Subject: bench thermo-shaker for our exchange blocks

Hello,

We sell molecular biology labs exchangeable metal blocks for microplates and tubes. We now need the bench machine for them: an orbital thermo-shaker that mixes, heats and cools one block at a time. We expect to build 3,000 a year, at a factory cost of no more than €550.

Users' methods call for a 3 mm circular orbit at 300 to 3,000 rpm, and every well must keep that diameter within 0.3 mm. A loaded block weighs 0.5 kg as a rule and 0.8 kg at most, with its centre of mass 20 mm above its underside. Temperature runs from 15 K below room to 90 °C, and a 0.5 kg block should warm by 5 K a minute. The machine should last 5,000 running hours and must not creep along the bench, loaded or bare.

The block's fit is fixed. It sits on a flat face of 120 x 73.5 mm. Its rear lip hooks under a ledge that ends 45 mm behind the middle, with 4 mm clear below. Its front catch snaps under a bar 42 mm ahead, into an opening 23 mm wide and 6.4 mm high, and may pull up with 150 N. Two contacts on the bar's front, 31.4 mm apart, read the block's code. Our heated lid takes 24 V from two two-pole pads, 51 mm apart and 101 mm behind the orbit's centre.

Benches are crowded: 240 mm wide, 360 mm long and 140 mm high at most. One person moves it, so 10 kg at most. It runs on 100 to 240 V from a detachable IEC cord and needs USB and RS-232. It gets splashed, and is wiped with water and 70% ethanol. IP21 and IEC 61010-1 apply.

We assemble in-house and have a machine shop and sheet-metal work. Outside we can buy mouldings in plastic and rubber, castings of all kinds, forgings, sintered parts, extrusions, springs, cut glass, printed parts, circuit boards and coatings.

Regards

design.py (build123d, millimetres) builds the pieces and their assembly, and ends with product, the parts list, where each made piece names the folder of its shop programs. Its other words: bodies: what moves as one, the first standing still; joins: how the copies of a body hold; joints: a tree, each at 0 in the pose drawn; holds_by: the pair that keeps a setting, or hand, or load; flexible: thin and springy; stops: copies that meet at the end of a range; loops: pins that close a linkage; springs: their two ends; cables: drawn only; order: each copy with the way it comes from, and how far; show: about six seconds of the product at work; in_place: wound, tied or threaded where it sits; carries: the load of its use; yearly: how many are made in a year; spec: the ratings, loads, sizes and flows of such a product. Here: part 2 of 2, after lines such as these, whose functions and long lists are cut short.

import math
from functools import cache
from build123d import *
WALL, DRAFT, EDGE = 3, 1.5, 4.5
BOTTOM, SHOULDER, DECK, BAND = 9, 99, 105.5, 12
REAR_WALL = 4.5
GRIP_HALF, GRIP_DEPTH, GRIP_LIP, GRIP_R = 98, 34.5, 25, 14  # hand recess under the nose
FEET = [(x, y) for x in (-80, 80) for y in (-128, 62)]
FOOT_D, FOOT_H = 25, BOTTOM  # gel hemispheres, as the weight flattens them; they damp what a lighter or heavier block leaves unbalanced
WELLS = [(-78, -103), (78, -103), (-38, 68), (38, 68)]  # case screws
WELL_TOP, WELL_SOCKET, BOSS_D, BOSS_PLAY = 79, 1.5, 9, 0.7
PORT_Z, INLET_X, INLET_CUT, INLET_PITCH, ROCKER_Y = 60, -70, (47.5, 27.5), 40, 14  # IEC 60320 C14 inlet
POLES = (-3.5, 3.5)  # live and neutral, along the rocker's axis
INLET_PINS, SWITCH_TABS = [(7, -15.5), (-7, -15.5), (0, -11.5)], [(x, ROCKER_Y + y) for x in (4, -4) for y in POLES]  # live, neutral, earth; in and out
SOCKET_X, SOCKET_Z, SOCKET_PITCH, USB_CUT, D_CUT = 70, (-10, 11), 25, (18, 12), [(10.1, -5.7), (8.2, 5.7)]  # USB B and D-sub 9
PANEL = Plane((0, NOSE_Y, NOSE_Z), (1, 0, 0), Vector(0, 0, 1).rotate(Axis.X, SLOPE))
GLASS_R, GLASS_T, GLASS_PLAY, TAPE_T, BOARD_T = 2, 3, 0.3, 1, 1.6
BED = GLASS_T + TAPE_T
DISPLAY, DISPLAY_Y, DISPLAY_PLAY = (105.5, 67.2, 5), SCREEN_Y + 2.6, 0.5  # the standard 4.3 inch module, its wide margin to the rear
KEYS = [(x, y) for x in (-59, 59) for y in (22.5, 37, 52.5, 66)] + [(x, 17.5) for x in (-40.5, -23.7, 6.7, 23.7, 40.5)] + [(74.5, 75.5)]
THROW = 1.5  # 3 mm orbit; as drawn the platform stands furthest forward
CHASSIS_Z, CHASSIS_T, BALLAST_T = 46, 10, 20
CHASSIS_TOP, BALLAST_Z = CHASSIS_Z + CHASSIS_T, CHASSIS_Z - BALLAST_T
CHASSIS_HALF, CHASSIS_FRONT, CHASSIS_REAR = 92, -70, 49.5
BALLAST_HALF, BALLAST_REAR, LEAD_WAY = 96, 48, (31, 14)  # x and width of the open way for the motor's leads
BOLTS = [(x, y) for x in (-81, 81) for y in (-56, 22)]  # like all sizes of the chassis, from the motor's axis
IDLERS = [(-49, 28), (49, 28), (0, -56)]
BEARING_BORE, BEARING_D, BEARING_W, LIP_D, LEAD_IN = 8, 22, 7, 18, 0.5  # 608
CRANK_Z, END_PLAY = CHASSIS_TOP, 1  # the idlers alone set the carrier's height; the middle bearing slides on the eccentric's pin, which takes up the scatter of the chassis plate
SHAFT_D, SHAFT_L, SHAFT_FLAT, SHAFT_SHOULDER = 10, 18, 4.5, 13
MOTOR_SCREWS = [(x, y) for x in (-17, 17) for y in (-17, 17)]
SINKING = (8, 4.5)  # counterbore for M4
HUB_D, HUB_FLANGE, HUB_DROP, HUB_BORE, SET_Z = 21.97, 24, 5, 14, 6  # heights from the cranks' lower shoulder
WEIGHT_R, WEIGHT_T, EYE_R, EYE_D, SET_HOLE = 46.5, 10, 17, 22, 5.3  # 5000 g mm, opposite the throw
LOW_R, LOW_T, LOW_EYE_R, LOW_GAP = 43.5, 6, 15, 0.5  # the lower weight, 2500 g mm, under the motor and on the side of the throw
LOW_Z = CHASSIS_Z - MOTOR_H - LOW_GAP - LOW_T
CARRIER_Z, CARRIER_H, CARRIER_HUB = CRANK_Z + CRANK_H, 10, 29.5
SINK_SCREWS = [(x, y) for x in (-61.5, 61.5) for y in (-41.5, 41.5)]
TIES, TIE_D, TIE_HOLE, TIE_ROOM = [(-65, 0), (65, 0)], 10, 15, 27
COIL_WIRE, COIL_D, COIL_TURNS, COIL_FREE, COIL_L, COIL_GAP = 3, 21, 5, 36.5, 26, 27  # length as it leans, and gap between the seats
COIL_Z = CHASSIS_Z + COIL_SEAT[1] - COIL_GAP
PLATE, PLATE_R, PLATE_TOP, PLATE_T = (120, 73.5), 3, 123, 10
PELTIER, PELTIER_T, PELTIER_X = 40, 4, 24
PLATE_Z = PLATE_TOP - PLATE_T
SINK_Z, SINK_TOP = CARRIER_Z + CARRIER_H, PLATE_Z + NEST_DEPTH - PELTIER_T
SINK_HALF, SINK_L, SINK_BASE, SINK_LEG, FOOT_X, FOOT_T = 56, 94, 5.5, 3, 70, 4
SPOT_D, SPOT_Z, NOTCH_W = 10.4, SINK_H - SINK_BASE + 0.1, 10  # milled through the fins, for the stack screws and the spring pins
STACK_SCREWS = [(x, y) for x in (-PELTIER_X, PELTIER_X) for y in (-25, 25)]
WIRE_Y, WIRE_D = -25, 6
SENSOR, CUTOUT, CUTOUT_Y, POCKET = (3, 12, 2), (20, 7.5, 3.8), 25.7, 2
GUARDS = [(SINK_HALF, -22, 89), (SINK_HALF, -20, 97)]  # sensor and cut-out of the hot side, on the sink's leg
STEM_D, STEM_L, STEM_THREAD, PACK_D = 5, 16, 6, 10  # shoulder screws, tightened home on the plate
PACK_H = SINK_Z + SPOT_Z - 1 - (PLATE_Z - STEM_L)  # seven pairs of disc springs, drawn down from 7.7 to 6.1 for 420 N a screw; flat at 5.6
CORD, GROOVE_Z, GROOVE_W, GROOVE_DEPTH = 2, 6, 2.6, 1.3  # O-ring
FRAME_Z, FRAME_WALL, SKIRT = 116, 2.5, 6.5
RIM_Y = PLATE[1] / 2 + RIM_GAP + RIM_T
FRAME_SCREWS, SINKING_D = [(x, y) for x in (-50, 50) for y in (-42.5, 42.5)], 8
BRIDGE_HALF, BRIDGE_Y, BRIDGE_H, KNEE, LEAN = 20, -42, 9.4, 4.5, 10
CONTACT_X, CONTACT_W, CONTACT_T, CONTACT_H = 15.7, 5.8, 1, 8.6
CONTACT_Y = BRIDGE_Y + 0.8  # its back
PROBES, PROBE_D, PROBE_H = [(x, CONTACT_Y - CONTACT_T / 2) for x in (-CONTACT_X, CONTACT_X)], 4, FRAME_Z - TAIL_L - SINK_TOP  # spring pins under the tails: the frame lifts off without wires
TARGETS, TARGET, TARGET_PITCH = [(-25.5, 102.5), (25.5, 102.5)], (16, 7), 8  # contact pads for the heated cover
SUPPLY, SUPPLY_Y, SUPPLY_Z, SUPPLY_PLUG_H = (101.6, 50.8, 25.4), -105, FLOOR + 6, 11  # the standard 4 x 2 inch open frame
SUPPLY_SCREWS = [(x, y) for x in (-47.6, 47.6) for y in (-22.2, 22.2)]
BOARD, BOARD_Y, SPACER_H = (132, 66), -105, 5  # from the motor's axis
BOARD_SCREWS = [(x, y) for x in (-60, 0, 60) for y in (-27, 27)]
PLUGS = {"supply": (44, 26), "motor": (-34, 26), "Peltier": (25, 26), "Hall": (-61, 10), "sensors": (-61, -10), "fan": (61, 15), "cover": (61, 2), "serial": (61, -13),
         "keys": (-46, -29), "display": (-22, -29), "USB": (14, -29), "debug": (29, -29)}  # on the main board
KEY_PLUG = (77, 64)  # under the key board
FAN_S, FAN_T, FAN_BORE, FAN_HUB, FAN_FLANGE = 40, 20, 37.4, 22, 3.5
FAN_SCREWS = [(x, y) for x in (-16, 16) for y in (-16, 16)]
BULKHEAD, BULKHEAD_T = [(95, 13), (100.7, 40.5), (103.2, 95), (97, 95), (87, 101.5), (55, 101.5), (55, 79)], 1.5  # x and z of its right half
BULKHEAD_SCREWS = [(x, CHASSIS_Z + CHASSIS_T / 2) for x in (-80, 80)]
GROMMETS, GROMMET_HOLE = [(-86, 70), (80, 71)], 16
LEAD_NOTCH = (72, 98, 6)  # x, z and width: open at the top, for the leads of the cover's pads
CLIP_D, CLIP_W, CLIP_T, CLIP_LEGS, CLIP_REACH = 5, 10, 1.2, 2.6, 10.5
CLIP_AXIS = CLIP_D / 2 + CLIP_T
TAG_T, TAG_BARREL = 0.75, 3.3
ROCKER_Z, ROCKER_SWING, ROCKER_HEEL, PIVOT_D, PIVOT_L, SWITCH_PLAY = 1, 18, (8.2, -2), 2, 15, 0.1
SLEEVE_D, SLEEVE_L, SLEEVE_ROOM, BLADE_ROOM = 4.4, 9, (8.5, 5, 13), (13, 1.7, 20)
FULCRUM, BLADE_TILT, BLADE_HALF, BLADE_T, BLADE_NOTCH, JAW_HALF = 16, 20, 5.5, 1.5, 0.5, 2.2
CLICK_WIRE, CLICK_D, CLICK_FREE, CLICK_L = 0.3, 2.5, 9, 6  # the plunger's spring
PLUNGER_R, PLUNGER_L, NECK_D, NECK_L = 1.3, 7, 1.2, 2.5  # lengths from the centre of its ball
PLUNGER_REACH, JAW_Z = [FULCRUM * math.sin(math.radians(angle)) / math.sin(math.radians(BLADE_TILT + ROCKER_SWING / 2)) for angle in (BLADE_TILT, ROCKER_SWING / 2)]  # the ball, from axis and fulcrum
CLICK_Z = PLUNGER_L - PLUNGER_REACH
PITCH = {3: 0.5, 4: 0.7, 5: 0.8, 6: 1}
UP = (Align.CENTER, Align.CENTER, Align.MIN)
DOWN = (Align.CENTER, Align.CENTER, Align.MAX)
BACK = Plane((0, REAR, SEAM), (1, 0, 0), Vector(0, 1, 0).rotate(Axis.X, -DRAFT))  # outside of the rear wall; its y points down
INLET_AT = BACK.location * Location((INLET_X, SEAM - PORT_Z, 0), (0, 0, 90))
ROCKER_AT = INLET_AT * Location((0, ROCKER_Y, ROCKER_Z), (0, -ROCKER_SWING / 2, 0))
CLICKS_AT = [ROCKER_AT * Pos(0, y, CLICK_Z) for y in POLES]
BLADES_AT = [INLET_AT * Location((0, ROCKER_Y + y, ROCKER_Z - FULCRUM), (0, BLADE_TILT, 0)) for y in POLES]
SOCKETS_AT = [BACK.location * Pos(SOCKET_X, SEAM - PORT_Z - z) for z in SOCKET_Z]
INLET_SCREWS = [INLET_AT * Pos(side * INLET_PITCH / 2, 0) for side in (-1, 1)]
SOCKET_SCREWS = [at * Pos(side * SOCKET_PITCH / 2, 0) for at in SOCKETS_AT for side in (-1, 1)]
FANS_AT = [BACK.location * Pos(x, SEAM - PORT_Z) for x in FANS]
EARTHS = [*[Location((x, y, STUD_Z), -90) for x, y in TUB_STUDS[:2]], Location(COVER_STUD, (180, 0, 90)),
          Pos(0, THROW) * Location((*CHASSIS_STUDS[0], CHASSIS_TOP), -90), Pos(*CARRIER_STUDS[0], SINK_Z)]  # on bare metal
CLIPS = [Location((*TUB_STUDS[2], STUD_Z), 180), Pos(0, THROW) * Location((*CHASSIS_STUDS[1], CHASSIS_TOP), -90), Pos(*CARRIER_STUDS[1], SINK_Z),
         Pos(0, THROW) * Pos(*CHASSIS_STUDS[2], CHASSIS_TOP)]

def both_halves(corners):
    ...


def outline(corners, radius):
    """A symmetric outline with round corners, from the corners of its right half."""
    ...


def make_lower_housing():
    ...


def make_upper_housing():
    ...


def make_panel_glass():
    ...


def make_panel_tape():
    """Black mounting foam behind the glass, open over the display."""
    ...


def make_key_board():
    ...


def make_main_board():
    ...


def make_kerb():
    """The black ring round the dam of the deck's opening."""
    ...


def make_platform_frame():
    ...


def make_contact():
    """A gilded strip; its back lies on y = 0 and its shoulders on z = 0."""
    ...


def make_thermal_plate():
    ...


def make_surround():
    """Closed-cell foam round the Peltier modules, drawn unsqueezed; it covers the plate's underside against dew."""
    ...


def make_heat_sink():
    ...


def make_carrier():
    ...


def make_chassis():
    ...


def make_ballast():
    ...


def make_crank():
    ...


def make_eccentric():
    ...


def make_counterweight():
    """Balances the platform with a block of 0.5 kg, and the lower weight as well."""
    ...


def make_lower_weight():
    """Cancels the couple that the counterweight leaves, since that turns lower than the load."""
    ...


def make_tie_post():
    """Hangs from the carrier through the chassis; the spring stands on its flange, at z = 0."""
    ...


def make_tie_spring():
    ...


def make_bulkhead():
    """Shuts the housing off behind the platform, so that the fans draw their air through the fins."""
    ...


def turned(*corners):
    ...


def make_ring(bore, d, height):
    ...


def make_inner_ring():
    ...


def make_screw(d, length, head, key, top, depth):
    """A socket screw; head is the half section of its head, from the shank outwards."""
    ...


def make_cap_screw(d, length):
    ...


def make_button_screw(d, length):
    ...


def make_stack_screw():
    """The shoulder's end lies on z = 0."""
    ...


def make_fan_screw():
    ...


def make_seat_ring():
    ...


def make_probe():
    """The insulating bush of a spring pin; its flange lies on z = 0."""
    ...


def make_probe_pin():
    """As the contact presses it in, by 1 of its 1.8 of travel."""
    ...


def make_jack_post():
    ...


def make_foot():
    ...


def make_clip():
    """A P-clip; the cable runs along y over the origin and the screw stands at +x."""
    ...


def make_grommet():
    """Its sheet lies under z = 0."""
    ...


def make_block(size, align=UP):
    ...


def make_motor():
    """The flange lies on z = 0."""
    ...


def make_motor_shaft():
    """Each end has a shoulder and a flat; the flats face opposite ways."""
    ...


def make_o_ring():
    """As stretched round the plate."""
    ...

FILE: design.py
def make_supply():
    """A bare board with plugs for mains at -x and 24 V at +x."""
    with BuildPart() as supply:
        Box(*SUPPLY[:2], BOARD_T, align=UP)
        Box(SUPPLY[0] - 22, SUPPLY[1] - 10, SUPPLY[2], align=UP)
        with GridLocations(SUPPLY[0] - 10, 0, 2, 1):
            Box(8.5, 28, SUPPLY_PLUG_H, align=UP)
        with Locations(*SUPPLY_SCREWS):
            Hole(1.6)
    return supply.part


def make_fan_frame():
    """The outlet face lies on z = 0 and the air flows to +z."""
    with BuildPart() as frame:
        with BuildSketch(Plane.XY, Plane.XY.offset(FAN_FLANGE - FAN_T)):
            RectangleRounded(FAN_S, FAN_S, 3.5)
            with Locations(*FAN_SCREWS):
                Circle(1.7, mode=Mode.SUBTRACT)
        extrude(amount=-FAN_FLANGE)
        Cylinder(FAN_S / 2 - 0.2, FAN_T, align=DOWN)
        Hole(FAN_BORE / 2)
        with BuildSketch():
            Circle(FAN_HUB / 2)
            with PolarLocations((FAN_BORE + FAN_HUB) / 4, 3, 270):
                Rectangle((FAN_BORE - FAN_HUB) / 2 + 1.2, 3.8)
        extrude(amount=-2.5)
    return frame.part


def make_fan_rotor():
    tall = FAN_T - 3.4
    with BuildPart() as blade:
        with BuildSketch(Plane.YZ.offset(FAN_HUB / 2 - 3)):
            Rectangle(tall + 2, 1.2, rotation=50)
        extrude(amount=FAN_BORE / 2)
        Cylinder(FAN_BORE / 2 - 0.6, tall, mode=Mode.INTERSECT)
    with BuildPart() as rotor:
        with Locations((0, 0, -tall / 2 - 2.9)):
            Cylinder(FAN_HUB / 2, tall)
            with PolarLocations(0, 7):
                add(blade.part)
    return rotor.part


def switch_room():
    """About the rocker's axis: its pocket, whose floor takes the finger's push once the blades have landed, and a slot for each blade with rest, knife edge and fixed contact."""
    floor = Vector(ROCKER_HEEL).rotate(Axis.Z, -ROCKER_SWING / 2).Y - SWITCH_PLAY
    x, z, _ = Vector(BLADE_HALF, -BLADE_NOTCH).rotate(Axis.Z, -BLADE_TILT) - (0, FULCRUM)
    length, width, depth = BLADE_ROOM
    half = [(0.8, -depth), (x - 0.8, -depth), (x - 0.8, z), (length / 2, z), (length / 2, 0)]
    with BuildPart() as room:
        with Locations((0, 0, floor)):
            Box(19.2, 13, 9, align=UP)
        Cylinder(PIVOT_D / 2, PIVOT_L + 0.4, rotation=(90, 0, 0))
        with Locations(*[(0, y) for y in POLES]):
            Box(*SLEEVE_ROOM, align=DOWN)
        with BuildSketch(*[Plane.XZ.offset(y) for y in POLES]):
            Polygon((0, -FULCRUM), *both_halves(half), align=None)
        extrude(amount=width / 2, both=True)
    return room.part


def make_inlet():
    """The flange's back lies on z = 0, the switch at +y."""
    with BuildPart() as inlet:
        with BuildSketch():
            add(outline([(15.5, -25.75), (25.5, 0), (15.5, 25.75)], 2))
        extrude(amount=3)
        with BuildSketch():
            RectangleRounded(INLET_CUT[1] - 0.4, INLET_CUT[0] - 0.4, 2.3)
        extrude(amount=-24)
        with BuildSketch(Plane.XY.offset(3)):
            Polygon(*both_halves([(12.3, -21.8), (12.3, -10.2), (7.3, -5.2)]), align=None)
        extrude(amount=-16.5, mode=Mode.SUBTRACT)
        with Locations(*[(x, y, -14) for x, y in INLET_PINS]):
            Box(2, 4, 15.5, align=UP)
        with Locations(*[(x, y, -24) for x, y in INLET_PINS + SWITCH_TABS]):
            Box(0.8, 4.8, 8, align=DOWN)
        with Locations((0, ROCKER_Y, ROCKER_Z)):
            add(switch_room(), mode=Mode.SUBTRACT)
        with Locations((0, 0.3, 3)):
            Box(24, 8, 1, align=UP)  # fuse drawer
        with Locations((-INLET_PITCH / 2, 0, 3), (INLET_PITCH / 2, 0, 3)):
            CounterSinkHole(1.7, 3.4, counter_sink_angle=90)
    return inlet.part


def make_rocker():
    with BuildPart() as rocker:
        with BuildSketch(Plane.XZ):
            Polygon((0, 2.8), *both_halves([(8.8, 4.2), ROCKER_HEEL]), align=None)
        extrude(amount=6.3, both=True)
        Cylinder((PIVOT_D - SWITCH_PLAY) / 2, PIVOT_L, rotation=(90, 0, 0))
        with Locations(*[(0, y) for y in POLES]):
            Cylinder(SLEEVE_D / 2, SLEEVE_L, align=DOWN)
            with Locations((0, 0, CLICK_Z + CLICK_L)):
                Cylinder(PLUNGER_R + SWITCH_PLAY / 2, CLICK_L + PLUNGER_L, align=DOWN, mode=Mode.SUBTRACT)
    return rocker.part


def make_plunger():
    """Its spring stands on z = 0."""
    with BuildPart() as plunger:
        Cylinder(PLUNGER_R, PLUNGER_L - NECK_L, align=DOWN)
        Cylinder(NECK_D / 2, PLUNGER_L, align=DOWN)
        with Locations((0, 0, -PLUNGER_L)):
            Sphere(PLUNGER_R)
    return plunger.part


def make_contact_blade():
    """Its notch rocks on the knife edge at the origin; the plunger's ball bears on the bottom of its jaw."""
    with BuildPart() as blade:
        with BuildSketch(Plane.XZ):
            Polygon((0, 0), *both_halves([(BLADE_NOTCH, -BLADE_NOTCH), (BLADE_HALF, -BLADE_NOTCH), (BLADE_HALF, 1), (JAW_HALF, 1.5), (JAW_HALF, JAW_Z + 0.7)]), align=None)
            with Locations((0, JAW_Z + SWITCH_PLAY / 2)):
                Circle(PLUNGER_R + SWITCH_PLAY / 2, mode=Mode.SUBTRACT)
        extrude(amount=BLADE_T / 2, both=True)
    return blade.part


def socket_body(width, height, thickness, section):
    """A panel socket's flange on z = 0, and the body behind it, which has this section less some play."""
    with BuildPart() as body:
        with BuildSketch():
            RectangleRounded(width, height, 1)
            with GridLocations(SOCKET_PITCH, 0, 2, 1):
                Circle(1.6, mode=Mode.SUBTRACT)
        extrude(amount=thickness)
        extrude(offset(section, -0.3, mode=Mode.PRIVATE), amount=16, dir=(0, 0, -1))
    return body.part


def make_usb_socket():
    body = socket_body(32, 15, 1.5, RectangleRounded(*USB_CUT, 1.5))
    with BuildPart() as socket:
        add(body)
        with BuildSketch(Plane.XY.offset(1.5)):
            add(outline([(2.8, -3.9), (4.2, -2.2), (4.2, 3.9)], 1))
        extrude(amount=-8, mode=Mode.SUBTRACT)
    return socket.part


def make_serial_socket():
    with BuildPart() as socket:
        add(socket_body(30.8, 12.5, 1, outline(D_CUT, 2)))
        with BuildSketch():
            add(outline([(8.6, -3.95), (7.2, 3.95)], 2.5))
            with Locations(*[(1.37 * n, 1.42 if n % 2 else -1.42) for n in range(-4, 5)]):
                Circle(0.55, mode=Mode.SUBTRACT)
        extrude(amount=7)
    return socket.part


def make_target():
    """The black body of a two-pole contact pad; its flange lies on z = 0."""
    with BuildPart() as pad:
        with BuildSketch():
            RectangleRounded(*TARGET, 3)
        extrude(amount=0.8)
        with BuildSketch():
            RectangleRounded(TARGET[0] - 2.6, TARGET[1] - 2.6, 2)
        extrude(amount=-WALL - 1)
        with GridLocations(TARGET_PITCH, 0, 2, 1):
            add(make_target_pin(), mode=Mode.SUBTRACT)
    return pad.part


def make_target_pin():
    return turned((0, -7), (0.6, -7), (0.6, 0.3), (2.2, 0.3), (2.2, 1), (0, 1))


def barrel(bore, d, start, length):
    """A tube along the wire of an earth tag."""
    with BuildPart() as tube:
        with BuildSketch(Plane.YZ.offset(start)), Locations((0, TAG_BARREL / 2)):
            Circle(d / 2)
            Circle(bore / 2, mode=Mode.SUBTRACT)
        extrude(amount=length)
    return tube.part


def make_earth_tag():
    with BuildPart() as tag:
        with BuildSketch():
            Circle(4)
            Rectangle(6.8, 2.8, align=(Align.MIN, Align.CENTER))
            Circle(2.15, mode=Mode.SUBTRACT)
        extrude(amount=TAG_T)
        add(barrel(TAG_BARREL - 2 * TAG_T, TAG_BARREL, 6.2, 4.8))
    return tag.part


if __name__ == "__main__":
    drive, flip = Pos(0, THROW, 0), Rot(180, 0, 0)
    bulkhead = Location((0, THROW + CHASSIS_REAR + BULKHEAD_T, 0), (90, 0, 0))
    seats = [drive * Pos(x, y, CRANK_Z - BEARING_W) for x, y in IDLERS] + [Pos(x, y, CARRIER_Z) for x, y in [*IDLERS, (0, 0)]]
    crank_ends = [seat * flip for seat in seats[:3]] + [seat * Pos(0, 0, BEARING_W) for seat in seats[3:6]] + [seats[6] * Pos(0, 0, BEARING_W + END_PLAY)]
    stack = [Pos(x, y, SINK_Z + SPOT_Z) * flip for x, y in STACK_SCREWS]
    guards = [Location(Plane(at, x_dir=way, z_dir=(1, 0, 0))) for at, way in zip(GUARDS, ((0, 0, 1), (0, 1, 0)))]
    board = [drive * Pos(x, y + BOARD_Y, CHASSIS_TOP) for x, y in BOARD_SCREWS]
    fans = [at * Pos(0, 0, -REAR_WALL) for at in FANS_AT]
    crank, contact, button_m3, button_m4, cap_m4 = make_crank(), make_contact(), make_button_screw(3, 6), make_button_screw(4, 8), make_cap_screw(4, 12)
    washer_m4 = make_ring(4.3, 9, 0.8)
    assembly = Compound(children=[
        Location() * make_lower_housing(),  # Lower housing-1
        Location() * make_upper_housing(),  # Upper housing-1
        *[Pos(x, y, FOOT_H) * make_foot() for x, y in FEET],  # Foot
        *[Pos(x, y, WELL_TOP - WELL_SOCKET - WALL) * flip * cap_m4 for x, y in WELLS],  # Case screw
        PANEL.offset(-GLASS_T).location * make_panel_glass(),  # Panel glass-1
        PANEL.offset(-BED).location * make_panel_tape(),  # Panel tape-1
        PANEL.offset(-BED - BOARD_T).location * make_key_board(),  # Key board-1
        PANEL.location * Pos(0, DISPLAY_Y, -BED) * make_block(DISPLAY, DOWN),  # Display-1
        drive * Pos(0, 0, DECK) * make_kerb(),  # Kerb-1
        *[Pos(x, y, DECK) * make_target() for x, y in TARGETS],  # Contact pad
        *[Pos(x + side * TARGET_PITCH / 2, y, DECK) * make_target_pin() for x, y in TARGETS for side in (-1, 1)],  # Contact pad pin
        drive * Pos(0, 0, BALLAST_Z) * make_ballast(),  # Ballast-1
        drive * Pos(0, 0, CHASSIS_Z) * make_chassis(),  # Chassis-1
        *[drive * Pos(x, y, CHASSIS_TOP) * make_cap_screw(6, 40) for x, y in BOLTS],  # Chassis screw
        drive * Pos(0, 0, CHASSIS_Z) * make_motor(),  # Motor-1
        drive * Pos(0, 0, CHASSIS_Z) * make_motor_shaft(),  # Motor shaft-1
        *[drive * Pos(x, y, CHASSIS_TOP - SINKING[1]) * cap_m4 for x, y in MOTOR_SCREWS],  # Motor screw
        drive * Pos(0, 0, CRANK_Z) * make_eccentric(),  # Eccentric-1
        drive * Pos(0, 0, CRANK_Z + SET_Z - WEIGHT_T / 2) * make_counterweight(),  # Counterweight-1
        drive * Location((0, -SHAFT_FLAT - 12, CRANK_Z + SET_Z), (90, 0, 0)) * make_screw(5, 12, [(2.5, 0)], 2.5, 0, 3),  # Set screw-1
        drive * Location((0, 0, LOW_Z), 180) * make_lower_weight(),  # Lower weight-1
        drive * Location((0, SHAFT_FLAT + 10, LOW_Z + LOW_T / 2), (-90, 0, 0)) * make_screw(3, 10, [(1.5, 0)], 1.5, 0, 2),  # Lower set screw-1
        *[drive * Pos(x, y, CRANK_Z) * crank for x, y in IDLERS],  # Crank
        *[seat * make_ring(13, BEARING_D, BEARING_W) for seat in seats],  # Bearing outer ring
        *[seat * make_inner_ring() for seat in seats],  # Bearing inner ring
        *[seat * Pos(0, 0, BEARING_W / 2) * make_seat_ring() for seat in seats[3:6]],  # Seat ring
        *[end * make_ring(4.3, 12, 1) for end in crank_ends],  # Crank washer
        *[end * Pos(0, 0, 1) * button_m4 for end in crank_ends],  # Crank screw
        Pos(0, 0, CARRIER_Z) * make_carrier(),  # Carrier-1
        Pos(0, 0, SINK_Z) * make_heat_sink(),  # Heat sink-1
        *[Pos(x, y, SINK_Z + FOOT_T) * cap_m4 for x, y in SINK_SCREWS],  # Sink screw
        *[Plane((x, y, COIL_Z + (COIL_GAP - COIL_L) / 2), (1, 0, 0), (0, THROW, COIL_GAP)).location * make_tie_spring() for x, y in TIES],  # Tie spring
        *[Pos(x, y, COIL_Z) * make_tie_post() for x, y in TIES],  # Tie post
        *[Pos(x, y, SINK_Z + FOOT_T) * make_cap_screw(5, 25) for x, y in TIES],  # Tie screw
        Pos(0, WIRE_Y, SINK_TOP) * turned((2.3, -7), (WIRE_D / 2 - 0.05, -7), (WIRE_D / 2 - 0.05, 0), (4, 0), (4, 0.8), (2.3, 0.8)),  # Wire bush-1
        *[Pos(x, y, SINK_TOP) * make_probe() for x, y in PROBES],  # Spring pin bush
        *[Pos(x, y, SINK_TOP) * make_probe_pin() for x, y in PROBES],  # Spring pin
        *[Pos(x, 0, SINK_TOP) * make_block((PELTIER, PELTIER, PELTIER_T)) for x in (-PELTIER_X, PELTIER_X)],  # Peltier module
        Pos(0, 0, SINK_TOP) * make_surround(),  # Surround-1
        Pos(0, 0, PLATE_Z) * make_thermal_plate(),  # Thermal plate-1
        Pos(0, 0, PLATE_Z + POCKET) * make_block(SENSOR, DOWN),  # Sensor-1
        Pos(0, CUTOUT_Y, PLATE_Z + POCKET) * make_block(CUTOUT, DOWN),  # Cut-out-1
        guards[0] * make_block(SENSOR),  # Sink sensor-1
        guards[1] * make_block(CUTOUT),  # Sink cut-out-1
        Pos(0, 0, PLATE_Z + GROOVE_Z) * make_o_ring(),  # O-ring-1
        *[at * make_ring(5.3, 10, 1) for at in stack],  # Stack washer
        *[at * Pos(0, 0, 1) * make_ring(STEM_D + 0.2, PACK_D, PACK_H) for at in stack],  # Disc spring pack
        *[Pos(x, y, PLATE_Z) * flip * make_stack_screw() for x, y in STACK_SCREWS],  # Stack screw
        Pos(0, 0, FRAME_Z) * make_platform_frame(),  # Platform frame-1
        *[Pos(x, CONTACT_Y, FRAME_Z) * contact for x in (-CONTACT_X, CONTACT_X)],  # Contact
        *[Pos(x, y, SINK_TOP + FRAME_WALL) * make_ring(3.1, 7.5, 1) for x, y in FRAME_SCREWS],  # Sealing washer
        *[Pos(x, y, SINK_TOP + FRAME_WALL + 1) * make_button_screw(3, 8) for x, y in FRAME_SCREWS],  # Frame screw
        bulkhead * make_bulkhead(),  # Bulkhead-1
        *[bulkhead * Pos(x, y) * flip * button_m4 for x, y in BULKHEAD_SCREWS],  # Bulkhead screw
        *[bulkhead * Pos(x, y, BULKHEAD_T) * make_grommet() for x, y in GROMMETS],  # Grommet
        *[at * make_fan_frame() for at in fans],  # Fan frame
        *[at * make_fan_rotor() for at in fans],  # Fan rotor
        *[at * Pos(x, y) * make_fan_screw() for x, y in FAN_SCREWS for at in FANS_AT],  # Fan screw
        Pos(0, SUPPLY_Y, SUPPLY_Z) * make_supply(),  # Power supply-1
        *[Pos(x, y + SUPPLY_Y, SUPPLY_Z + BOARD_T) * button_m3 for x, y in SUPPLY_SCREWS],  # Supply screw
        *[at * make_ring(3.2, 6, SPACER_H) for at in board],  # Spacer
        drive * Pos(0, BOARD_Y, CHASSIS_TOP + SPACER_H) * make_main_board(),  # Main board-1
        *[at * Pos(0, 0, SPACER_H + BOARD_T) * make_cap_screw(3, 12) for at in board],  # Board screw
        INLET_AT * make_inlet(),  # Mains inlet-1
        ROCKER_AT * make_rocker(),  # Mains rocker-1
        *[at * make_ring(CLICK_D - 2 * CLICK_WIRE, CLICK_D, CLICK_L) for at in CLICKS_AT],  # Rocker spring
        *[at * make_plunger() for at in CLICKS_AT],  # Rocker plunger
        *[at * make_contact_blade() for at in BLADES_AT],  # Contact blade
        *[at * Pos(0, 0, 3) * make_screw(3, 8, [(1.5, -1.86), (3.36, 0)], 2, 0, 1.3) for at in INLET_SCREWS],  # Inlet screw
        SOCKETS_AT[0] * make_usb_socket(),  # USB socket-1
        SOCKETS_AT[1] * make_serial_socket(),  # Serial socket-1
        *[at * Pos(0, 0, 1.5) * button_m3 for at in SOCKET_SCREWS[:2]],  # Socket screw
        *[at * Pos(0, 0, 1) * make_jack_post() for at in SOCKET_SCREWS[2:]],  # Jack post
        *[at * make_ring(4.3, 8, 0.5) for at in EARTHS],  # Earth washer
        *[at * Pos(0, 0, 0.5) * make_earth_tag() for at in EARTHS],  # Earth tag
        *[at * Pos(0, 0, 0.5) * barrel(TAG_BARREL + 0.06, 4.3, 7, 10) for at in EARTHS],  # Earth tag sleeve
        *[at * Pos(0, 0, 0.5 + TAG_T) * button_m4 for at in EARTHS],  # Earth screw
        *[at * Pos(-CLIP_REACH, 0) * make_clip() for at in CLIPS],  # Cable clip
        *[at * Pos(0, 0, CLIP_LEGS) * washer_m4 for at in CLIPS],  # Clip washer
        *[at * Pos(0, 0, CLIP_LEGS + 0.8) * make_button_screw(4, 10) for at in CLIPS],  # Clip screw
    ])


def copies(piece, *numbers):
    """Names of copies: the first n, or those from one number to another."""
    return [f"{piece}-{n}" for n in range(numbers[0] if len(numbers) > 1 else 1, numbers[-1] + 1)]


def put(names, way=(0, 0, 1), travel=30):
    return {"put": [names] if isinstance(names, str) else names, "from": list(way), "travel": travel}


def group(name, first, *steps):
    return {"group": name, "steps": [{"put": [first]}, *steps]}


def made(folder, material, finish):
    return {"folder": folder, "material": material, "finish": finish}


def unit(name, material, finish, grams, threads=()):
    return {"bought": name, "material": material, "finish": finish, "grams": grams, **({"threads": list(threads)} if threads else {})}


def nut_threads(d, places, depth):
    return [{"male": False, "d": d, "pitch": PITCH[d], "from": [x, y, 0], "to": [x, y, depth]} for x, y in places]


def bearings(first, last, way):
    return [put([f"Bearing outer ring-{n}", f"Bearing inner ring-{n}"], way, 15) for n in range(first, last + 1)]


def cable(d, colour, fixed, moving=()):
    """Runs through points of the platform, if any, and then of the base."""
    points = [Vector(point) for point in (*moving, *fixed)]
    ways = [(after - before).normalized() for before, after in zip(points[:1] + points, points[1:] + points[-1:])]
    return {"d": d, "finish": f"{colour} plastic", "through": [["platform" if n < len(moving) else "base", tuple(point), tuple(way)] for n, (point, way) in enumerate(zip(points, ways))]}


def to_plug(name, aside=0):
    """Down into a plug of the main board."""
    x, y = PLUGS[name]
    dx, dy = (0, aside) if abs(x) > 60 else (aside, 0)
    return [(x + dx, y + dy + BOARD_Y + THROW, CHASSIS_TOP + SPACER_H + BOARD_T + rise) for rise in (14, 1)]


def through_grommet(n, dx, dz):
    x, z = GROMMETS[n]
    return [(x + dx, THROW + CHASSIS_REAR + dy, z + dz) for dy in (6, -4)]


def through_clip(n, dx, dz):
    return [(CLIPS[n] * Pos(dx - CLIP_REACH, y, CLIP_AXIS + dz)).position for y in (CLIP_W / 2, -CLIP_W / 2)]


def to_supply(side, y):
    """From the side into a plug of the power supply."""
    return [(side * (SUPPLY[0] / 2 + reach), SUPPLY_Y + y, SUPPLY_Z + SUPPLY_PLUG_H + rise) for reach, rise in ((6, 5), (-5, 0))]


def off_inlet(x, y):
    return [(INLET_AT * Pos(x, y, z)).position for z in (-31, -40)]


def off_tag(n):
    return [(EARTHS[n] * Pos(x, 0, 0.5 + TAG_BARREL / 2)).position for x in (10, 22)]


def mains_run(dx=0, dz=0):
    """Through the left grommet, over the chassis and down to the power supply, held by two clips."""
    return [*through_grommet(0, dx, dz), (dx - 92, 24, 63 + dz), *through_clip(3, dx, dz), (dx - 91, -54, 62 + dz), (dx - 87, dz - 74, 58 + dz), (dx - 70, dz - 73.5, 40 + dz), *through_clip(0, -dx, dz)[::-1]]


def mains(colour, start, dx, dz, y):
    return cable(2.1, colour, [*start, *mains_run(dx, dz), *to_supply(-1, y)])


def down_bush(dx, dy):
    """Down through the heat sink, and forward between its middle fins."""
    return [(dx, WIRE_Y + dy, SINK_TOP), (dx, WIRE_Y + dy, SINK_TOP - SINK_BASE - 3), (dx, -SINK_L / 2 - 2, SINK_TOP - 15 + dy)]


def off_guard(n, y, dz):
    """From a part on the sink's leg to the front of the fins."""
    x, middle, z = GUARDS[n]
    return [(x + 1.5, middle + y, z + dz), (x + 2, -SINK_L / 2 - 1, z + dz), (x - 8, -SINK_L / 2 - 3, z + dz)]


def slack_loop(d, colour, start, dx, dz, end):
    """From the carrier's clip to that of the chassis, in fine-stranded wire; it arches over the Peltier plug and drops between carrier and board."""
    return cable(d, colour, [(23 + dx, dz - 70, 88), (36 + dx, dz - 69, 85), (42 + dx, dz - 63, 66), *through_clip(1, dx, dz)[::-1], *end], [*start, *through_clip(2, dx, dz)])


def harness(d, colour, start, dx, dz, end):
    return slack_loop(d, colour, start, dx, dz, [(72 + dx, dz - 62, 69), (56, dx - 74, 87 + dz), *end])


def wiring():
    """Earths and the sheath of the mains cable; motor, Hall sensors, temperature sensors, display and keys; then the pairs, the data sockets and the cover's pads.
    The upper housing's earth and the leads of display and keys lie in loops, so that they are connected while it is lifted."""
    edge, level, way = PELTIER / 2, (SINK_TOP + PLATE_Z) / 2, LEAD_WAY[0]
    cables = [cable(2.4, "green", [*off_inlet(*INLET_PINS[2]), (-66, 64, 45), *off_tag(0)[::-1]]),
              cable(2.4, "green", [*off_tag(1), (-96, 66, 53), (-96, 66, 82), (-84, 62, 90), (-74, 60, 64), (-66, 60, 55), (-58, 61, 64), (-62, 66, 86), *off_tag(2)[::-1]]),
              slack_loop(2, "green", [*off_tag(4), (8, -50, 86)], 0, -1.4, [(71, -52, 59), *off_tag(3)[::-1]]),  # on through the screws of sink and stack to the plate
              mains("green", [*off_tag(1), (-86, 62, 52)], 0, -1.3, 10),
              cable(5.4, "black", mains_run()),
              cable(4, "black", [(20, THROW - 27.5, 41), (way, -42, 41), (way + 2, -72, 41), (72, -74, 41), (78, -75, 73), (56, -88, 91), (-22, -84, 91), *to_plug("motor")]),
              cable(3, "grey", [(20, THROW - 27.5, 35), (way, -42, 35), (way + 2, -72, 35), (74, -75, 35), (80, -80, 71), (54, -93, 89), (-48, -93, 89), *to_plug("Hall")]),
              harness(1.6, "white", [(0, -SENSOR[1] / 2, PLATE_Z - 0.5), (0, -edge, level), *down_bush(0, 1.2)], 0, 1.6, [(-44, -104, 85), *to_plug("sensors", -4)]),
              harness(1.6, "white", off_guard(0, -SENSOR[1] / 2, 0), 0, 0.2, [(-44, -106, 85), *to_plug("sensors", 0)]),
              cable(1.8, "red", [], [(-8, -edge, level), (-4, -edge - 3, level), *down_bush(-1, -0.6), *off_guard(1, -CUTOUT[0] / 2, 2)[::-1]]),  # in series through the sink's cut-out
              harness(1.8, "red", off_guard(1, -CUTOUT[0] / 2, -2), -1.5, -0.6, to_plug("Peltier", -2)),
              harness(1.8, "black", [(8, -edge, level), (4, -edge - 3, level), *down_bush(1, -0.6)], 1.5, -0.6, to_plug("Peltier", 2)),
              cable(3, "grey", [*[PANEL.from_local_coords((-22, y, z)) for y, z in ((40, -9), (43, -16))], (-8, -151, 56), (36, -148, 50), (46, -145, 57), (36, -143, 65), (-10, -142, 74), *to_plug("display")]),
              cable(2.4, "grey", [*[PANEL.from_local_coords((*KEY_PLUG, z)) for z in (-6, -16)], (74, -142, 52), (58, -146, 44), (-32, -146, 44), (-46, -144, 66), *to_plug("keys")])]
    for n, (side, colour, core) in enumerate(((-1, "red", "brown"), (1, "black", "blue"))):
        cables += [cable(2.4, core, [*off_inlet(*INLET_PINS[n]), *off_inlet(*SWITCH_TABS[n])[::-1]]),  # from the fuse to the switch
                   mains(core, off_inlet(*SWITCH_TABS[n + 2]), 1.1 * side, 0.6, -10 * (1 - n)),
                   cable(2.4, colour, [*to_supply(1, 10 * side)[::-1], (71, -84 + 2 * side, 41), (71, -84 + 2 * side, 67), (58, -81 + 2 * side, 83), *to_plug("supply", 2.75 * side)]),  # 24 V
                   cable(1.8, "white", [], [(16 * side, edge, level), (15 * side, CUTOUT_Y - 1, level), (CUTOUT[0] / 2 * side, CUTOUT_Y, PLATE_Z - 0.5)]),  # in series through the plate's cut-out
                   harness(1.2, "yellow", [(*PROBES[n], SINK_TOP - 10), (PROBES[n][0], -SINK_L / 2 - 2, SINK_TOP - 15)], 1.5 * side, 1, [(-44, side - 101, 86), *to_plug("sensors", 4 + side)])]
        for k, at in enumerate(FANS_AT):
            leads = [(at * Pos(0.6 * side, -FAN_S / 2 - rise, -REAR_WALL - 2 - rise)).position for rise in (0, 4)]
            cables.append(cable(1.2, colour, [*leads, (50, 96 - 2 * k, 84 + side), *through_grommet(1, k - 3, 0.6 * side - 2), (75 + k, -60, 69 + side), *to_plug("fan", 1.25 * (4 * k - 2 + side))]))
    for n, (at, name) in enumerate(zip(SOCKETS_AT, ("USB", "serial"))):
        cables.append(cable(3, "black", [*[(at * Pos(0, 0, z)).position for z in (-16, -26)], *through_grommet(1, 2, 3.2 * n - 1.6), (83, -60, 70 + 3 * n), (70, -90, 79 + 3 * n), *to_plug(name)]))
    for n, x in enumerate(x + side * TARGET_PITCH / 2 for x, _ in TARGETS for side in (-1, 1)):
        notch = [(LEAD_NOTCH[0] + 1.2 * n - 1.8, THROW + CHASSIS_REAR + dy, LEAD_NOTCH[1]) for dy in (6, -4)]
        cables.append(cable(1.2, "red", [(x, TARGETS[0][1], DECK - 7), (x + 4, TARGETS[0][1] - n, 91), (62, 92, 90 + n), *notch, (76, -60, 76 + n), *to_plug("cover", 2 * n - 3)]))
    return cables


def screwed_down(layers, n, way=(0, 0, 1)):
    return [put([f"{piece}-{n}" for piece in layer], way, 80) for layer in layers]


def act(name, grip, at, by, curve, source="estimated from usual values", **move):
    return {"act": name, "grip": grip, "at": at, "hold": "Lower housing-1", "by": by, "curve": curve, "from": curve[0][0], "to": curve[-1][0], "source": source, **move}


MOTOR = "flat brushless motor 24 V 90 W, 3000 rpm, 68 x 25, through shaft 10 with flats, on 6000 ball bearings, Hall sensors"
FAN = "axial fan 40 x 40 x 20, 24 V, 15 m3/h, 1.4 W"
INLET = f"IEC appliance inlet with switch and two fuses T4A, C14, 10 A, screwed; two-pole rocker 5 N, each pole with a compression spring {CLICK_WIRE} x {CLICK_D}, free length {CLICK_FREE}, 1 N/mm"
TAG = "crimp ring terminal M4, red, 0.5-1.5 mm2"
CONTACT_PAD = "two-pole target connector for spring pins, 16 x 7, 24 V 2 A"
PROBE = "spring contact pin with a flat head 3, travel 1.8, 1 N, in an insulating bush for a 4 mm hole"
NTC = "NTC temperature sensor 10k, 3 x 12 x 2"
Z, UNDER, FORE, AFT = (0, 0, 1), (0, 0, -1), (0, -1, 0), (0, 1, 0)
OUT_BACK, OFF_PANEL = tuple(BACK.z_dir), tuple(PANEL.z_dir)
EARTH, CLIP = [["Earth washer"], ["Earth tag", "Earth tag sleeve"], ["Earth screw"]], [["Cable clip"], ["Clip washer"], ["Clip screw"]]
BRIDGE = (0, BRIDGE_Y, FRAME_Z + BRIDGE_H)

product = {
    "name": "Orbital thermoshaker",
    "yearly": 3000,
    "pieces": {
        "Lower housing": made("lower_housing", "aluminium A380", "#3f6fd0 paint"),
        "Upper housing": made("upper_housing", "aluminium A380", "#6b7c84 paint"),

        "Panel glass": made("panel_glass", "soda-lime glass", "smoked black glass"),  # clear, toughened, printed black from behind round the screen
        "Panel tape": made("panel_tape", "foam", "black foam"),  # acrylic foam, adhesive on both sides
        "Key board": made("key_board", "FR4", "black"),
        "Main board": made("main_board", "FR4", "green"),
        "Kerb": made("kerb", "rubber EPDM", "black rubber"),
        "Ballast": made("ballast", "mild steel S235", "zinc steel"),
        "Chassis": made("chassis", "mild steel S235", "zinc steel"),
        "Eccentric": made("eccentric", "steel C45", "blackened steel"),
        "Counterweight": made("counterweight", "mild steel S235", "zinc steel"),
        "Lower weight": made("lower_weight", "mild steel S235", "zinc steel"),
        "Tie post": made("tie_post", "free-cutting steel 11SMnPb30", "zinc steel"),
        "Tie spring": made("tie_spring", "spring steel", "zinc steel"),
        "Crank": made("crank", "steel C45", "blackened steel"),
        "Carrier": made("carrier", "aluminium A380", "aluminium"),
        "Heat sink": made("heat_sink", "aluminium 6063-T6", "aluminium"),
        "Surround": made("surround", "foam", "dark grey foam"),  # closed-cell silicone foam
        "Thermal plate": made("thermal_plate", "aluminium 6061-T6", "#8ba0ad anodised aluminium"),
        "Platform frame": made("platform_frame", "PBT-GF30", "white plastic"),
        "Contact": made("contact", "brass C260", "gold"),
        "Bulkhead": made("bulkhead", "galvanised steel DX51D", "zinc steel"),
        "Display": unit("TFT colour display 4.3 inch with LED backlight, SPI, 5 V 1 W, 105.5 x 67.2 x 5", "glass", "#2a3340 plastic", 55),
        "Contact pad": unit(CONTACT_PAD, "PBT", "black plastic", 0.4),
        "Contact pad pin": unit(CONTACT_PAD, "brass", "gold", 0.15),
        "Motor": unit(MOTOR, "steel", "blackened steel", 440, nut_threads(4, MOTOR_SCREWS, -8)),
        "Motor shaft": unit(MOTOR, "steel", "steel", 32),
        "Peltier module": unit("Peltier module 40 x 40 x 4, 12 V 50 W, edge-sealed, with graphite foil, to 150 C", "ceramic", "white", 23),
        "Sensor": unit(NTC, "ceramic", "white", 0.3),
        "Sink sensor": unit(NTC, "ceramic", "white", 0.3),
        "Sink cut-out": unit("bimetal thermal cut-out 85 C, 24 V 10 A, insulated, 20 x 7.5 x 3.8", "steel", "steel", 2),
        "Cut-out": unit("bimetal thermal cut-out 120 C, 24 V 10 A, insulated, 20 x 7.5 x 3.8", "steel", "steel", 2),
        "O-ring": unit("O-ring 116 x 2, silicone", "silicone", "dark grey rubber", 1.4),
        "Seat ring": unit("O-ring 22 x 1.5, FKM", "rubber FKM", "black rubber", 0.25),
        "Disc spring pack": unit("disc spring pack, 7 nested pairs of DIN 2093 B 10 x 5.2 x 0.4, 420 N", "spring steel", "steel", 2.5),
        "Stack screw": unit("shoulder screw 5 x 16, M4 x 6, A2, with locking patch", "stainless steel", "steel", 5, [{"male": True, "d": 4, "pitch": PITCH[4], "from": [0, 0, 0], "to": [0, 0, -STEM_THREAD]}]),
        "Spring pin bush": unit(PROBE, "PBT", "black plastic", 0.1),
        "Spring pin": unit(PROBE, "brass", "gold", 0.2),
        "Crank washer": unit("large or penny washer ISO7093 M4, 12 x 1, zinc steel", "steel", "zinc steel", 0.8),
        "Sealing washer": unit("bonded sealing washer M3, 7.5 x 1, stainless with an EPDM lip", "stainless steel", "steel", 0.2),
        "Foot": unit("self-adhesive damping foot, gel hemisphere 25 x 12.5, for 1.5 to 3 kg, 15 Hz, loss factor 0.5", "silicone", "black rubber", 4.5),
        "Cable clip": unit("nylon P-clip 5 mm, 10 wide, M4, black", "pa6", "black plastic", 0.6) | {"flexible": True},
        "Wire bush": unit("insulating cable bush for a 6 mm hole, bore 4.6, 7 long", "pa6", "white plastic", 0.1),
        "Grommet": unit("rubber grommet for a 16 mm hole, 16 x 12, 1.5 mm panel", "rubber", "black rubber", 1.4),
        "Fan frame": unit(FAN, "pbt, glass-filled", "black plastic", 16),
        "Fan rotor": unit(FAN, "pbt, glass-filled", "dark grey plastic", 11),
        "Power supply": unit("open frame power supply 100-240 V to 24 V, 8.4 A, 200 W, 4 x 2 x 1 inch, with overload and overheat protection", "FR4", "green", 200),
        "Spacer": unit("spacer sleeve 3.2 x 6 x 5, brass", "brass", "nickel", 0.8),
        "Mains inlet": unit(INLET, "pa6", "black plastic", 28),
        "Mains rocker": unit(INLET, "pc", "black plastic", 1.5),
        "Rocker spring": unit(INLET, "spring steel", "steel", 0.04),
        "Rocker plunger": unit(INLET, "PBT", "white plastic", 0.05),
        "Contact blade": unit(INLET, "brass", "silver", 0.45),
        "USB socket": unit("USB B panel socket with lead", "PBT", "black plastic", 8),
        "Serial socket": unit("D-sub 9 panel socket, RS-232, with lead", "steel", "nickel", 9),
        "Jack post": unit("D-sub jack post 4-40 UNC, 5 x 5, stud M3 x 6 with locking patch", "brass", "nickel", 0.9, [{"male": True, "d": 3, "pitch": PITCH[3], "from": [0, 0, 0], "to": [0, 0, -6]}]),
        "Earth tag": unit(TAG, "copper, tinned", "tin", 0.56),
        "Earth tag sleeve": unit(TAG, "pvc", "red plastic", 0.08),
        "Earth washer": unit("serrated lock washer DIN 6798 M4", "steel", "zinc steel", 0.1),
        **{name: {"bought": size} for name, size in {
            "Bearing outer ring": "BEARING 608", "Bearing inner ring": "BEARING 608", "Stack washer": "ISO7089 M5", "Clip washer": "ISO7089 M4",
            "Fan screw": "TAPPING 3.9x13"}.items()},
        **{name: {"bought": f"{size} with locking patch"} for name, size in {
            "Set screw": "ISO4026 M5x12", "Case screw": "ISO4762 M4x12", "Motor screw": "ISO4762 M4x12", "Sink screw": "ISO4762 M4x12", "Tie screw": "ISO4762 M5x25",
            "Chassis screw": "ISO4762 M6x40", "Board screw": "ISO4762 M3x12", "Crank screw": "ISO7380 M4x8", "Bulkhead screw": "ISO7380 M4x8", "Earth screw": "ISO7380 M4x8",
            "Clip screw": "ISO7380 M4x10", "Frame screw": "ISO7380 M3x8 A2", "Lower set screw": "ISO4026 M3x10", "Supply screw": "ISO7380 M3x6", "Socket screw": "ISO7380 M3x6",
            "Inlet screw": "ISO10642 M3x8"}.items()},
    },
    "bodies": {
        "base": ["Lower housing-1"],
        "eccentric": ["Eccentric-1", "Counterweight-1", "Set screw-1", "Lower weight-1", "Lower set screw-1", "Motor shaft-1", "Bearing inner ring-7", "Crank washer-7", "Crank screw-7"],
        "platform": ["Carrier-1", "Heat sink-1", "Surround-1", "Thermal plate-1", "Sensor-1", "Cut-out-1", "Sink sensor-1", "Sink cut-out-1", "O-ring-1", "Platform frame-1", "Wire bush-1",
                     *copies("Bearing outer ring", 4, 7), *copies("Seat ring", 3), *copies("Tie post", 2), *copies("Tie screw", 2), *copies("Sink screw", 4), *copies("Peltier module", 2),
                     *copies("Stack washer", 4), *copies("Disc spring pack", 4), *copies("Stack screw", 4), *copies("Spring pin bush", 2), *copies("Spring pin", 2),
                     *copies("Contact", 2), *copies("Sealing washer", 4), *copies("Frame screw", 4),
                     *[f"{piece}-{n}" for layers, n in ((EARTH, 5), (CLIP, 3)) for layer in layers for piece in layer]],
        **{f"crank {n}": [f"Crank-{n}", *[f"{piece}-{k}" for piece in ("Bearing inner ring", "Crank washer", "Crank screw") for k in (n, n + 3)]] for n in (1, 2, 3)},
        **{f"fan {n}": [f"Fan rotor-{n}"] for n in (1, 2)},
        "rocker": ["Mains rocker-1", *copies("Rocker spring", 2)],
        **{f"plunger {n}": [f"Rocker plunger-{n}"] for n in (1, 2)},
        **{f"blade {n}": [f"Contact blade-{n}"] for n in (1, 2)},
    },
    "joins": [
        *[[ring, "Chassis-1", "press"] for ring in copies("Bearing outer ring", 3)],
        ["Bearing outer ring-7", "Carrier-1", "glue"], ["Lower weight-1", "Motor shaft-1", "glue"],  # retaining compound
        ["Counterweight-1", "Eccentric-1", "glue"],  # retaining compound; the set screw stands in its cross hole as a key
        *[[bush, "Heat sink-1", "glue"] for bush in ("Wire bush-1", *copies("Spring pin bush", 2))],  # silicone, which also fills the wire bush round the wires
        *[[contact, "Platform frame-1", "glue"] for contact in copies("Contact", 2)],  # epoxy, which also seals the slot
        *[[name, "Panel tape-1", "glue"] for name in ("Panel glass-1", "Display-1", "Key board-1", "Upper housing-1")],  # the 0.3 joint round the glass is wiped full of black silicone
        *[[name, "Upper housing-1", "glue"] for name in ("Kerb-1", *copies("Contact pad", 2))],
        *[[name, "Thermal plate-1", "glue"] for name in ("Sensor-1", "Cut-out-1")],  # heat-conducting silicone for 200 C
        *[[name, "Heat sink-1", "glue"] for name in ("Sink sensor-1", "Sink cut-out-1")],
        *[[foot, "Lower housing-1", "glue"] for foot in copies("Foot", 4)],
    ],
    "joints": [
        {"name": "drive", "type": "hinge", "on": "base", "moves": "eccentric", "at": [0, THROW, CHASSIS_Z], "axis": Z},
        {"name": "orbit", "type": "hinge", "on": "eccentric", "moves": "platform", "at": [0, 0, CARRIER_Z], "axis": Z},
        *[{"name": f"idler {n}", "type": "hinge", "on": "base", "moves": f"crank {n}", "at": [x, y + THROW, CRANK_Z], "axis": Z} for n, (x, y) in enumerate(IDLERS, 1)],
        *[{"name": f"fan {n}", "type": "hinge", "on": "base", "moves": f"fan {n}", "at": (at * Pos(0, 0, -REAR_WALL - FAN_T / 2)).position, "axis": OUT_BACK} for n, at in enumerate(FANS_AT, 1)],
        {"name": "mains switch", "type": "hinge", "on": "base", "moves": "rocker", "at": ROCKER_AT.position, "axis": Plane(ROCKER_AT).y_dir, "range": [0, ROCKER_SWING], "holds_by": ["Rocker plunger-1", "Contact blade-1"]},
        *[{"name": f"plunger {n}", "type": "slide", "on": "rocker", "moves": f"plunger {n}", "at": at.position, "axis": Plane(at).z_dir, "range": [0, 0.5]} for n, at in enumerate(CLICKS_AT, 1)],
        *[{"name": f"blade {n}", "type": "hinge", "on": "base", "moves": f"blade {n}", "at": at.position, "axis": -Plane(at).y_dir, "range": [0, 2 * BLADE_TILT]} for n, at in enumerate(BLADES_AT, 1)],
    ],
    "stops": [{"joint": "mains switch", "at": end, "between": [blade, "Mains inlet-1"]} for blade in copies("Contact blade", 2) for end in (0, ROCKER_SWING)],
    "loops": [{"between": ["platform", f"crank {n}"], "at": [x, y, CARRIER_Z], "axis": Z} for n, (x, y) in enumerate(IDLERS, 1)]
             + [{"between": [f"plunger {n}", f"blade {n}"], "at": (at * Pos(0, 0, JAW_Z)).position, "axis": Plane(at).y_dir} for n, at in enumerate(BLADES_AT, 1)],
    "springs": [{"copy": f"Tie spring-{n}", "from": ["base", [x, y + THROW, COIL_Z + COIL_GAP]], "to": ["platform", [x, y, COIL_Z]]} for n, (x, y) in enumerate(TIES, 1)]
               + [{"copy": f"Rocker spring-{n}", "from": ["rocker", (at * Pos(0, 0, CLICK_L)).position], "to": [f"plunger {n}", at.position]} for n, at in enumerate(CLICKS_AT, 1)],
    "cables": wiring(),
    "order": [
        {"put": ["Lower housing-1"]},
        put(copies("Foot", 4), UNDER, 10),
        *screwed_down(EARTH, 1),
        put(copies("Fan frame", 2) + copies("Fan rotor", 2), -BACK.y_dir, 60), put(copies("Fan screw", 8), OUT_BACK),
        put("Power supply-1", travel=90), put(copies("Supply screw", 4), travel=80), *screwed_down(CLIP, 1),  # the mains cable is plugged in, and hangs over the rim for now
        put("Ballast-1", travel=80),
        group("drive", "Chassis-1", *bearings(1, 3, Z),
              group("motor", "Lower weight-1", put(["Motor-1", "Motor shaft-1"]), put("Lower set screw-1", AFT)), put("@motor", UNDER), put(copies("Motor screw", 4)),
              group("hub", "Eccentric-1", put("Counterweight-1", UNDER)), put("@hub"), put("Set screw-1", FORE),
              put(copies("Crank", 3)), put(copies("Crank washer", 3), UNDER), put(copies("Crank screw", 3), UNDER),
              *bearings(4, 6, Z), put(copies("Crank washer", 4, 6)), put(copies("Crank screw", 4, 6)),
              group("carrier", "Carrier-1", {"put": copies("Seat ring", 3), "in_place": "opened"}, *bearings(7, 7, UNDER)),  # the rings are folded into their grooves
              put("@carrier"), put("Crank washer-7"), put("Crank screw-7"),
              group("stack", "Thermal plate-1", {"put": ["O-ring-1"], "in_place": "opened"},  # a closed ring, stretched over the plate
                    put(["Sensor-1", "Cut-out-1", "Surround-1", *copies("Peltier module", 2)], UNDER),
                    group("sink", "Heat sink-1", put(["Wire bush-1", *copies("Spring pin bush", 2), *copies("Spring pin", 2)]), put(["Sink sensor-1", "Sink cut-out-1"], (1, 0, 0))), put("@sink", UNDER),
                    put(copies("Stack washer", 4), UNDER), put(copies("Disc spring pack", 4), UNDER), put(copies("Stack screw", 4), UNDER, 50)),
              put("@stack"), put(copies("Sink screw", 4), travel=60),
              put(copies("Tie spring", 2), UNDER), put(copies("Tie post", 2), UNDER, 60), put(copies("Tie screw", 2), travel=60),  # the screws draw the springs up
              *screwed_down(EARTH, 4), *screwed_down(EARTH, 5), *screwed_down(CLIP, 2), *screwed_down(CLIP, 3),
              group("wall", "Bulkhead-1", put(copies("Grommet", 2), AFT, 10)), put("@wall", AFT), put(copies("Bulkhead screw", 2), AFT, 15)),
        put("@drive", travel=100), put(copies("Chassis screw", 4), travel=80),
        *screwed_down(CLIP, 4), *screwed_down(EARTH, 2),  # the mains cable is laid over the chassis and threaded through its grommet, in full view
        put(copies("Spacer", 6), travel=50), {"put": ["Main board-1"], "path": [(0, 0, 2), (0, -5, 0), (0, 0, 50)]}, put(copies("Board screw", 6), travel=50),
        put(["Mains inlet-1", "Mains rocker-1", *copies("Rocker spring", 2), *copies("Rocker plunger", 2), *copies("Contact blade", 2)], OUT_BACK, 40),
        put(["USB socket-1", "Serial socket-1"], OUT_BACK), put(copies("Inlet screw", 2) + copies("Socket screw", 2) + copies("Jack post", 2), OUT_BACK, 15),
        group("cover", "Upper housing-1", put("Kerb-1"), put(copies("Contact pad", 2) + copies("Contact pad pin", 4)), *screwed_down(EARTH, 3, UNDER),
              group("panel", "Panel glass-1", put("Panel tape-1", -PANEL.z_dir), put("Display-1", -PANEL.z_dir), put("Key board-1", -PANEL.z_dir)), put("@panel", OFF_PANEL)),
        put("@cover", travel=80), put(copies("Case screw", 4), UNDER, 90),
        group("top", "Platform frame-1", put(copies("Contact", 2))), put("@top"), put(copies("Sealing washer", 4)), put(copies("Frame screw", 4)),
    ],
    "show": [{"move": {"mains switch": ROCKER_SWING}, "seconds": 0.5}, {"light": True, "seconds": 0.5}, {"move": {"drive": 3600, "fan 1": 3600, "fan 2": 3600}, "seconds": 5, "steady": True}],
    "carries": [{"on": ["Thermal plate-1"], "newtons": 80}],  # a loaded block, pressed down until it latches
    "spec": {
        "size": [215, 323, 125.5], "grams": 8900,
        "volts": 230, "watts": 230, "ip": 21, "hot": {"Thermal plate-1": 100},
        "mates": [], "wetted": [], "meets": ["water", "ethanol"], "rpm": 3000,
        "range_c": [-10, 100],  # it cools to 15 K under the room, which may be at 5 to 40 C
        "loads": [{"on": "Platform frame-1", "newtons": 150, "way": Z, "at": BRIDGE},  # the block's catch
                  {"on": "Platform frame-1", "newtons": 120, "way": FORE, "at": (0, -RIM_Y, PLATE_TOP)}],  # a block of 0.8 kg at top speed
        "work": [{"drive": "drive", "by": "motor", "out": "orbit", "travel": 360, "rated": 200}],  # at the board's limit of 3 A
        "acts": [
            act("lift", "Lower housing-1", PANEL.from_local_coords((0, GRIP_DEPTH / 2, -GRIP_LIP)), ["weight"], [[0, 0], [3.5, 87], [100, 87]], "worked", mate="bench"),
            act("plug in", "Mains inlet-1", (INLET_AT * Pos(0, -13.5, 3)).position, ["the cord's contact springs"], [[0, 0], [6, 2], [9, 30], [16, 22], [16.5, 40]], mate="IEC C13 mains cord"),
            act("switch on", "Mains rocker-1", (ROCKER_AT * Pos(7, 0, 3.9)).position, [*copies("Rocker spring", 2), *[[f"Rocker plunger-{n}", f"Contact blade-{n}"] for n in (1, 2)]],
                [[0, 5], [5, 2.6], [10.5, 0], [17.5, -3.8], [ROCKER_SWING, 4]], "worked", joint="mains switch"),
            act("latch block", "Platform frame-1", BRIDGE, ["the block's sprung catch on the bridge"], [[0, 0], [3, 15], [6, 40], [7, 5], [8, 50]], mate="thermoblock"),
            act("key press", "Panel glass-1", PANEL.from_local_coords((*KEYS[4], 0)), ["touch key under rigid glass"], [[0, 0], [0.1, 1.5]], mate="fingertip"),
            act("release block", "Platform frame-1", BRIDGE, ["the block's lever and spring"], [[0, 8], [5, 25], [6, 8]], mate="thermoblock"),
        ],
    },
}
